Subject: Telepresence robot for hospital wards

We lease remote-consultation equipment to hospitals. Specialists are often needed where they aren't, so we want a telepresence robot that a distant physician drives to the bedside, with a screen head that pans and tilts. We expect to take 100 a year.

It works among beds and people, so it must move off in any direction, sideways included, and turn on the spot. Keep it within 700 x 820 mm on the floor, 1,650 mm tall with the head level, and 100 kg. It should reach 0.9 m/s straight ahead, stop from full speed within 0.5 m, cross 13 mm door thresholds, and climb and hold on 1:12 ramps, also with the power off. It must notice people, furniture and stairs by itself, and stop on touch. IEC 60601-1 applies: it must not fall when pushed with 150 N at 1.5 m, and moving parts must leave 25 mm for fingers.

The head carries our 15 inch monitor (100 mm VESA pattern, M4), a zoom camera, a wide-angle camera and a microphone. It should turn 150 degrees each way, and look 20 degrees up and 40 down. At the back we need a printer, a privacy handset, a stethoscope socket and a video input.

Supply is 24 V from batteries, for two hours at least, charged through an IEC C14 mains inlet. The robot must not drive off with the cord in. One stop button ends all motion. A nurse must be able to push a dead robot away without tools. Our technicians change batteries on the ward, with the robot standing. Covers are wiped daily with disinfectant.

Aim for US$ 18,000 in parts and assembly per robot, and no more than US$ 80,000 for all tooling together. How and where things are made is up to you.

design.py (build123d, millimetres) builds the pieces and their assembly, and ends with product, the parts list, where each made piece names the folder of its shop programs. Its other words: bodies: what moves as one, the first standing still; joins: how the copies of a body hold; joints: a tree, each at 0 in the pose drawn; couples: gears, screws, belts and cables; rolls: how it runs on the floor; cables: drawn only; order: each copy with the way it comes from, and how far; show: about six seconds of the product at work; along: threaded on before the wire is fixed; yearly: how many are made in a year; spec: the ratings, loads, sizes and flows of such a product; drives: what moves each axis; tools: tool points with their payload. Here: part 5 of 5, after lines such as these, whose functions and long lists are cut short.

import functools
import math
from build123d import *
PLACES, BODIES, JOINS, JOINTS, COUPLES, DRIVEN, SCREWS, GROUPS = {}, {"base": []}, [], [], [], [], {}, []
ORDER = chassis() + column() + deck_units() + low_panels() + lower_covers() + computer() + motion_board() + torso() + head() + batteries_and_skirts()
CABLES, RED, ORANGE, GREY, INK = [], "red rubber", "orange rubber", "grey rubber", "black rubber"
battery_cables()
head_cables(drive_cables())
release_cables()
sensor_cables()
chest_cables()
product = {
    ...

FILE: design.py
    # Electrics. Two 12 V 40 Ah batteries, each on its keyed plug, feed in series a 50 A fuse and the live side of the terminal block, which the charger (24 V, 8 A) joins through 15 A.
    # The main switch joins the live side to the switched side, so the robot charges when it is off. The inlet's earth goes to its own screw in the deck.
    # 24 V, 24 A: switched side, contactor, fuse block, the three ball amplifiers. A ball motor takes 8 A (15 A peak) behind 15 A.
    # 24 V, 0.9 A: switched side, behind 3 A, through the brake relay to the three ball brakes. They share no node with the amplifiers, so a coasting motor can't hold them off.
    # 24 V, 2.7 A: switched side, behind 5 A, through the head relay to the amplifiers of pan (1.2 A, 2.6 A peak) and tilt (1.5 A, 2.2 A peak). The worm holds the head.
    # 12 V, 12 A: converter, behind 10 A, back to the terminal block; from there the computer behind 7.5 A, and the motion board behind 3 A, with a third core for the battery's voltage.
    # Under 21.6 V the converter cuts out, and with it all three coils, so that the batteries aren't drained.
    # The computer's fused outputs feed screen, printer and hub in their signal cables. The hub feeds and reads both cameras, the microphone and the radio. The computer drives speaker and handset.
    # 5 V, 3.3 V and -12 V, on the motion board: five encoders, 45 rangers in seven looms, three bumper sensors, two home sensors and the volume control. No two of its sockets take the same plug.
    # The board gives each amplifier a command of +/-10 V, and base and head an enable each; it runs the fan, switches the three coils (12 V) and reads the contactor's mirror contact.
    # The coils' supply runs through the stop button, and from there to the head relay; then through the charger's inhibit contact and the release handle's switch to contactor and brake relay.
    # So the stop button or a reset cuts all five drives and sets the brakes, while a live mains lead stops only the base, and the head works on. Nothing senses a lead in a dead socket yet.
    # The release handle needs no power: 70 N on it lift all three brakes by their levers, so that a dead robot can be pushed, and the base can't be driven until it is back in.
    # The controller keeps acceleration to 1.5 m/s2; a ball lifts at 3.1 sideways, and the brakes give 2.2 at most. The rangers' beams meet the floor 0.6 m or more beyond the bumper, and it stops from full speed, which the controller holds to 0.9 m/s, in 0.47 even down a ramp.
    # A beam that reads short, on something in the way and higher than a threshold, slows the robot to 0.05 m/s, and one that reads long (a stair) stops it; full speed is for straight ahead, where the beams lie closest.
    # Each cable is drawn as one round sheath, without its cores, plugs, ties and service loop
    "cables": CABLES,
    "order": GROUPS + ORDER,
    "show": [{"move": {"roll": 500, "pan": 60}, "seconds": 1.5}, {"move": {"front ball": 360, "pan": -120}, "seconds": 1.5}, {"move": {"pan": 0, "tilt": 40}, "seconds": 1.5}, {"move": {"tilt": -20}, "seconds": 1}, {"move": {"tilt": 0}, "seconds": 0.5}],
    "spec": {"grams": 100000, "size": [None, None, 1650], "volts": 24, "run_hours": 2},
}
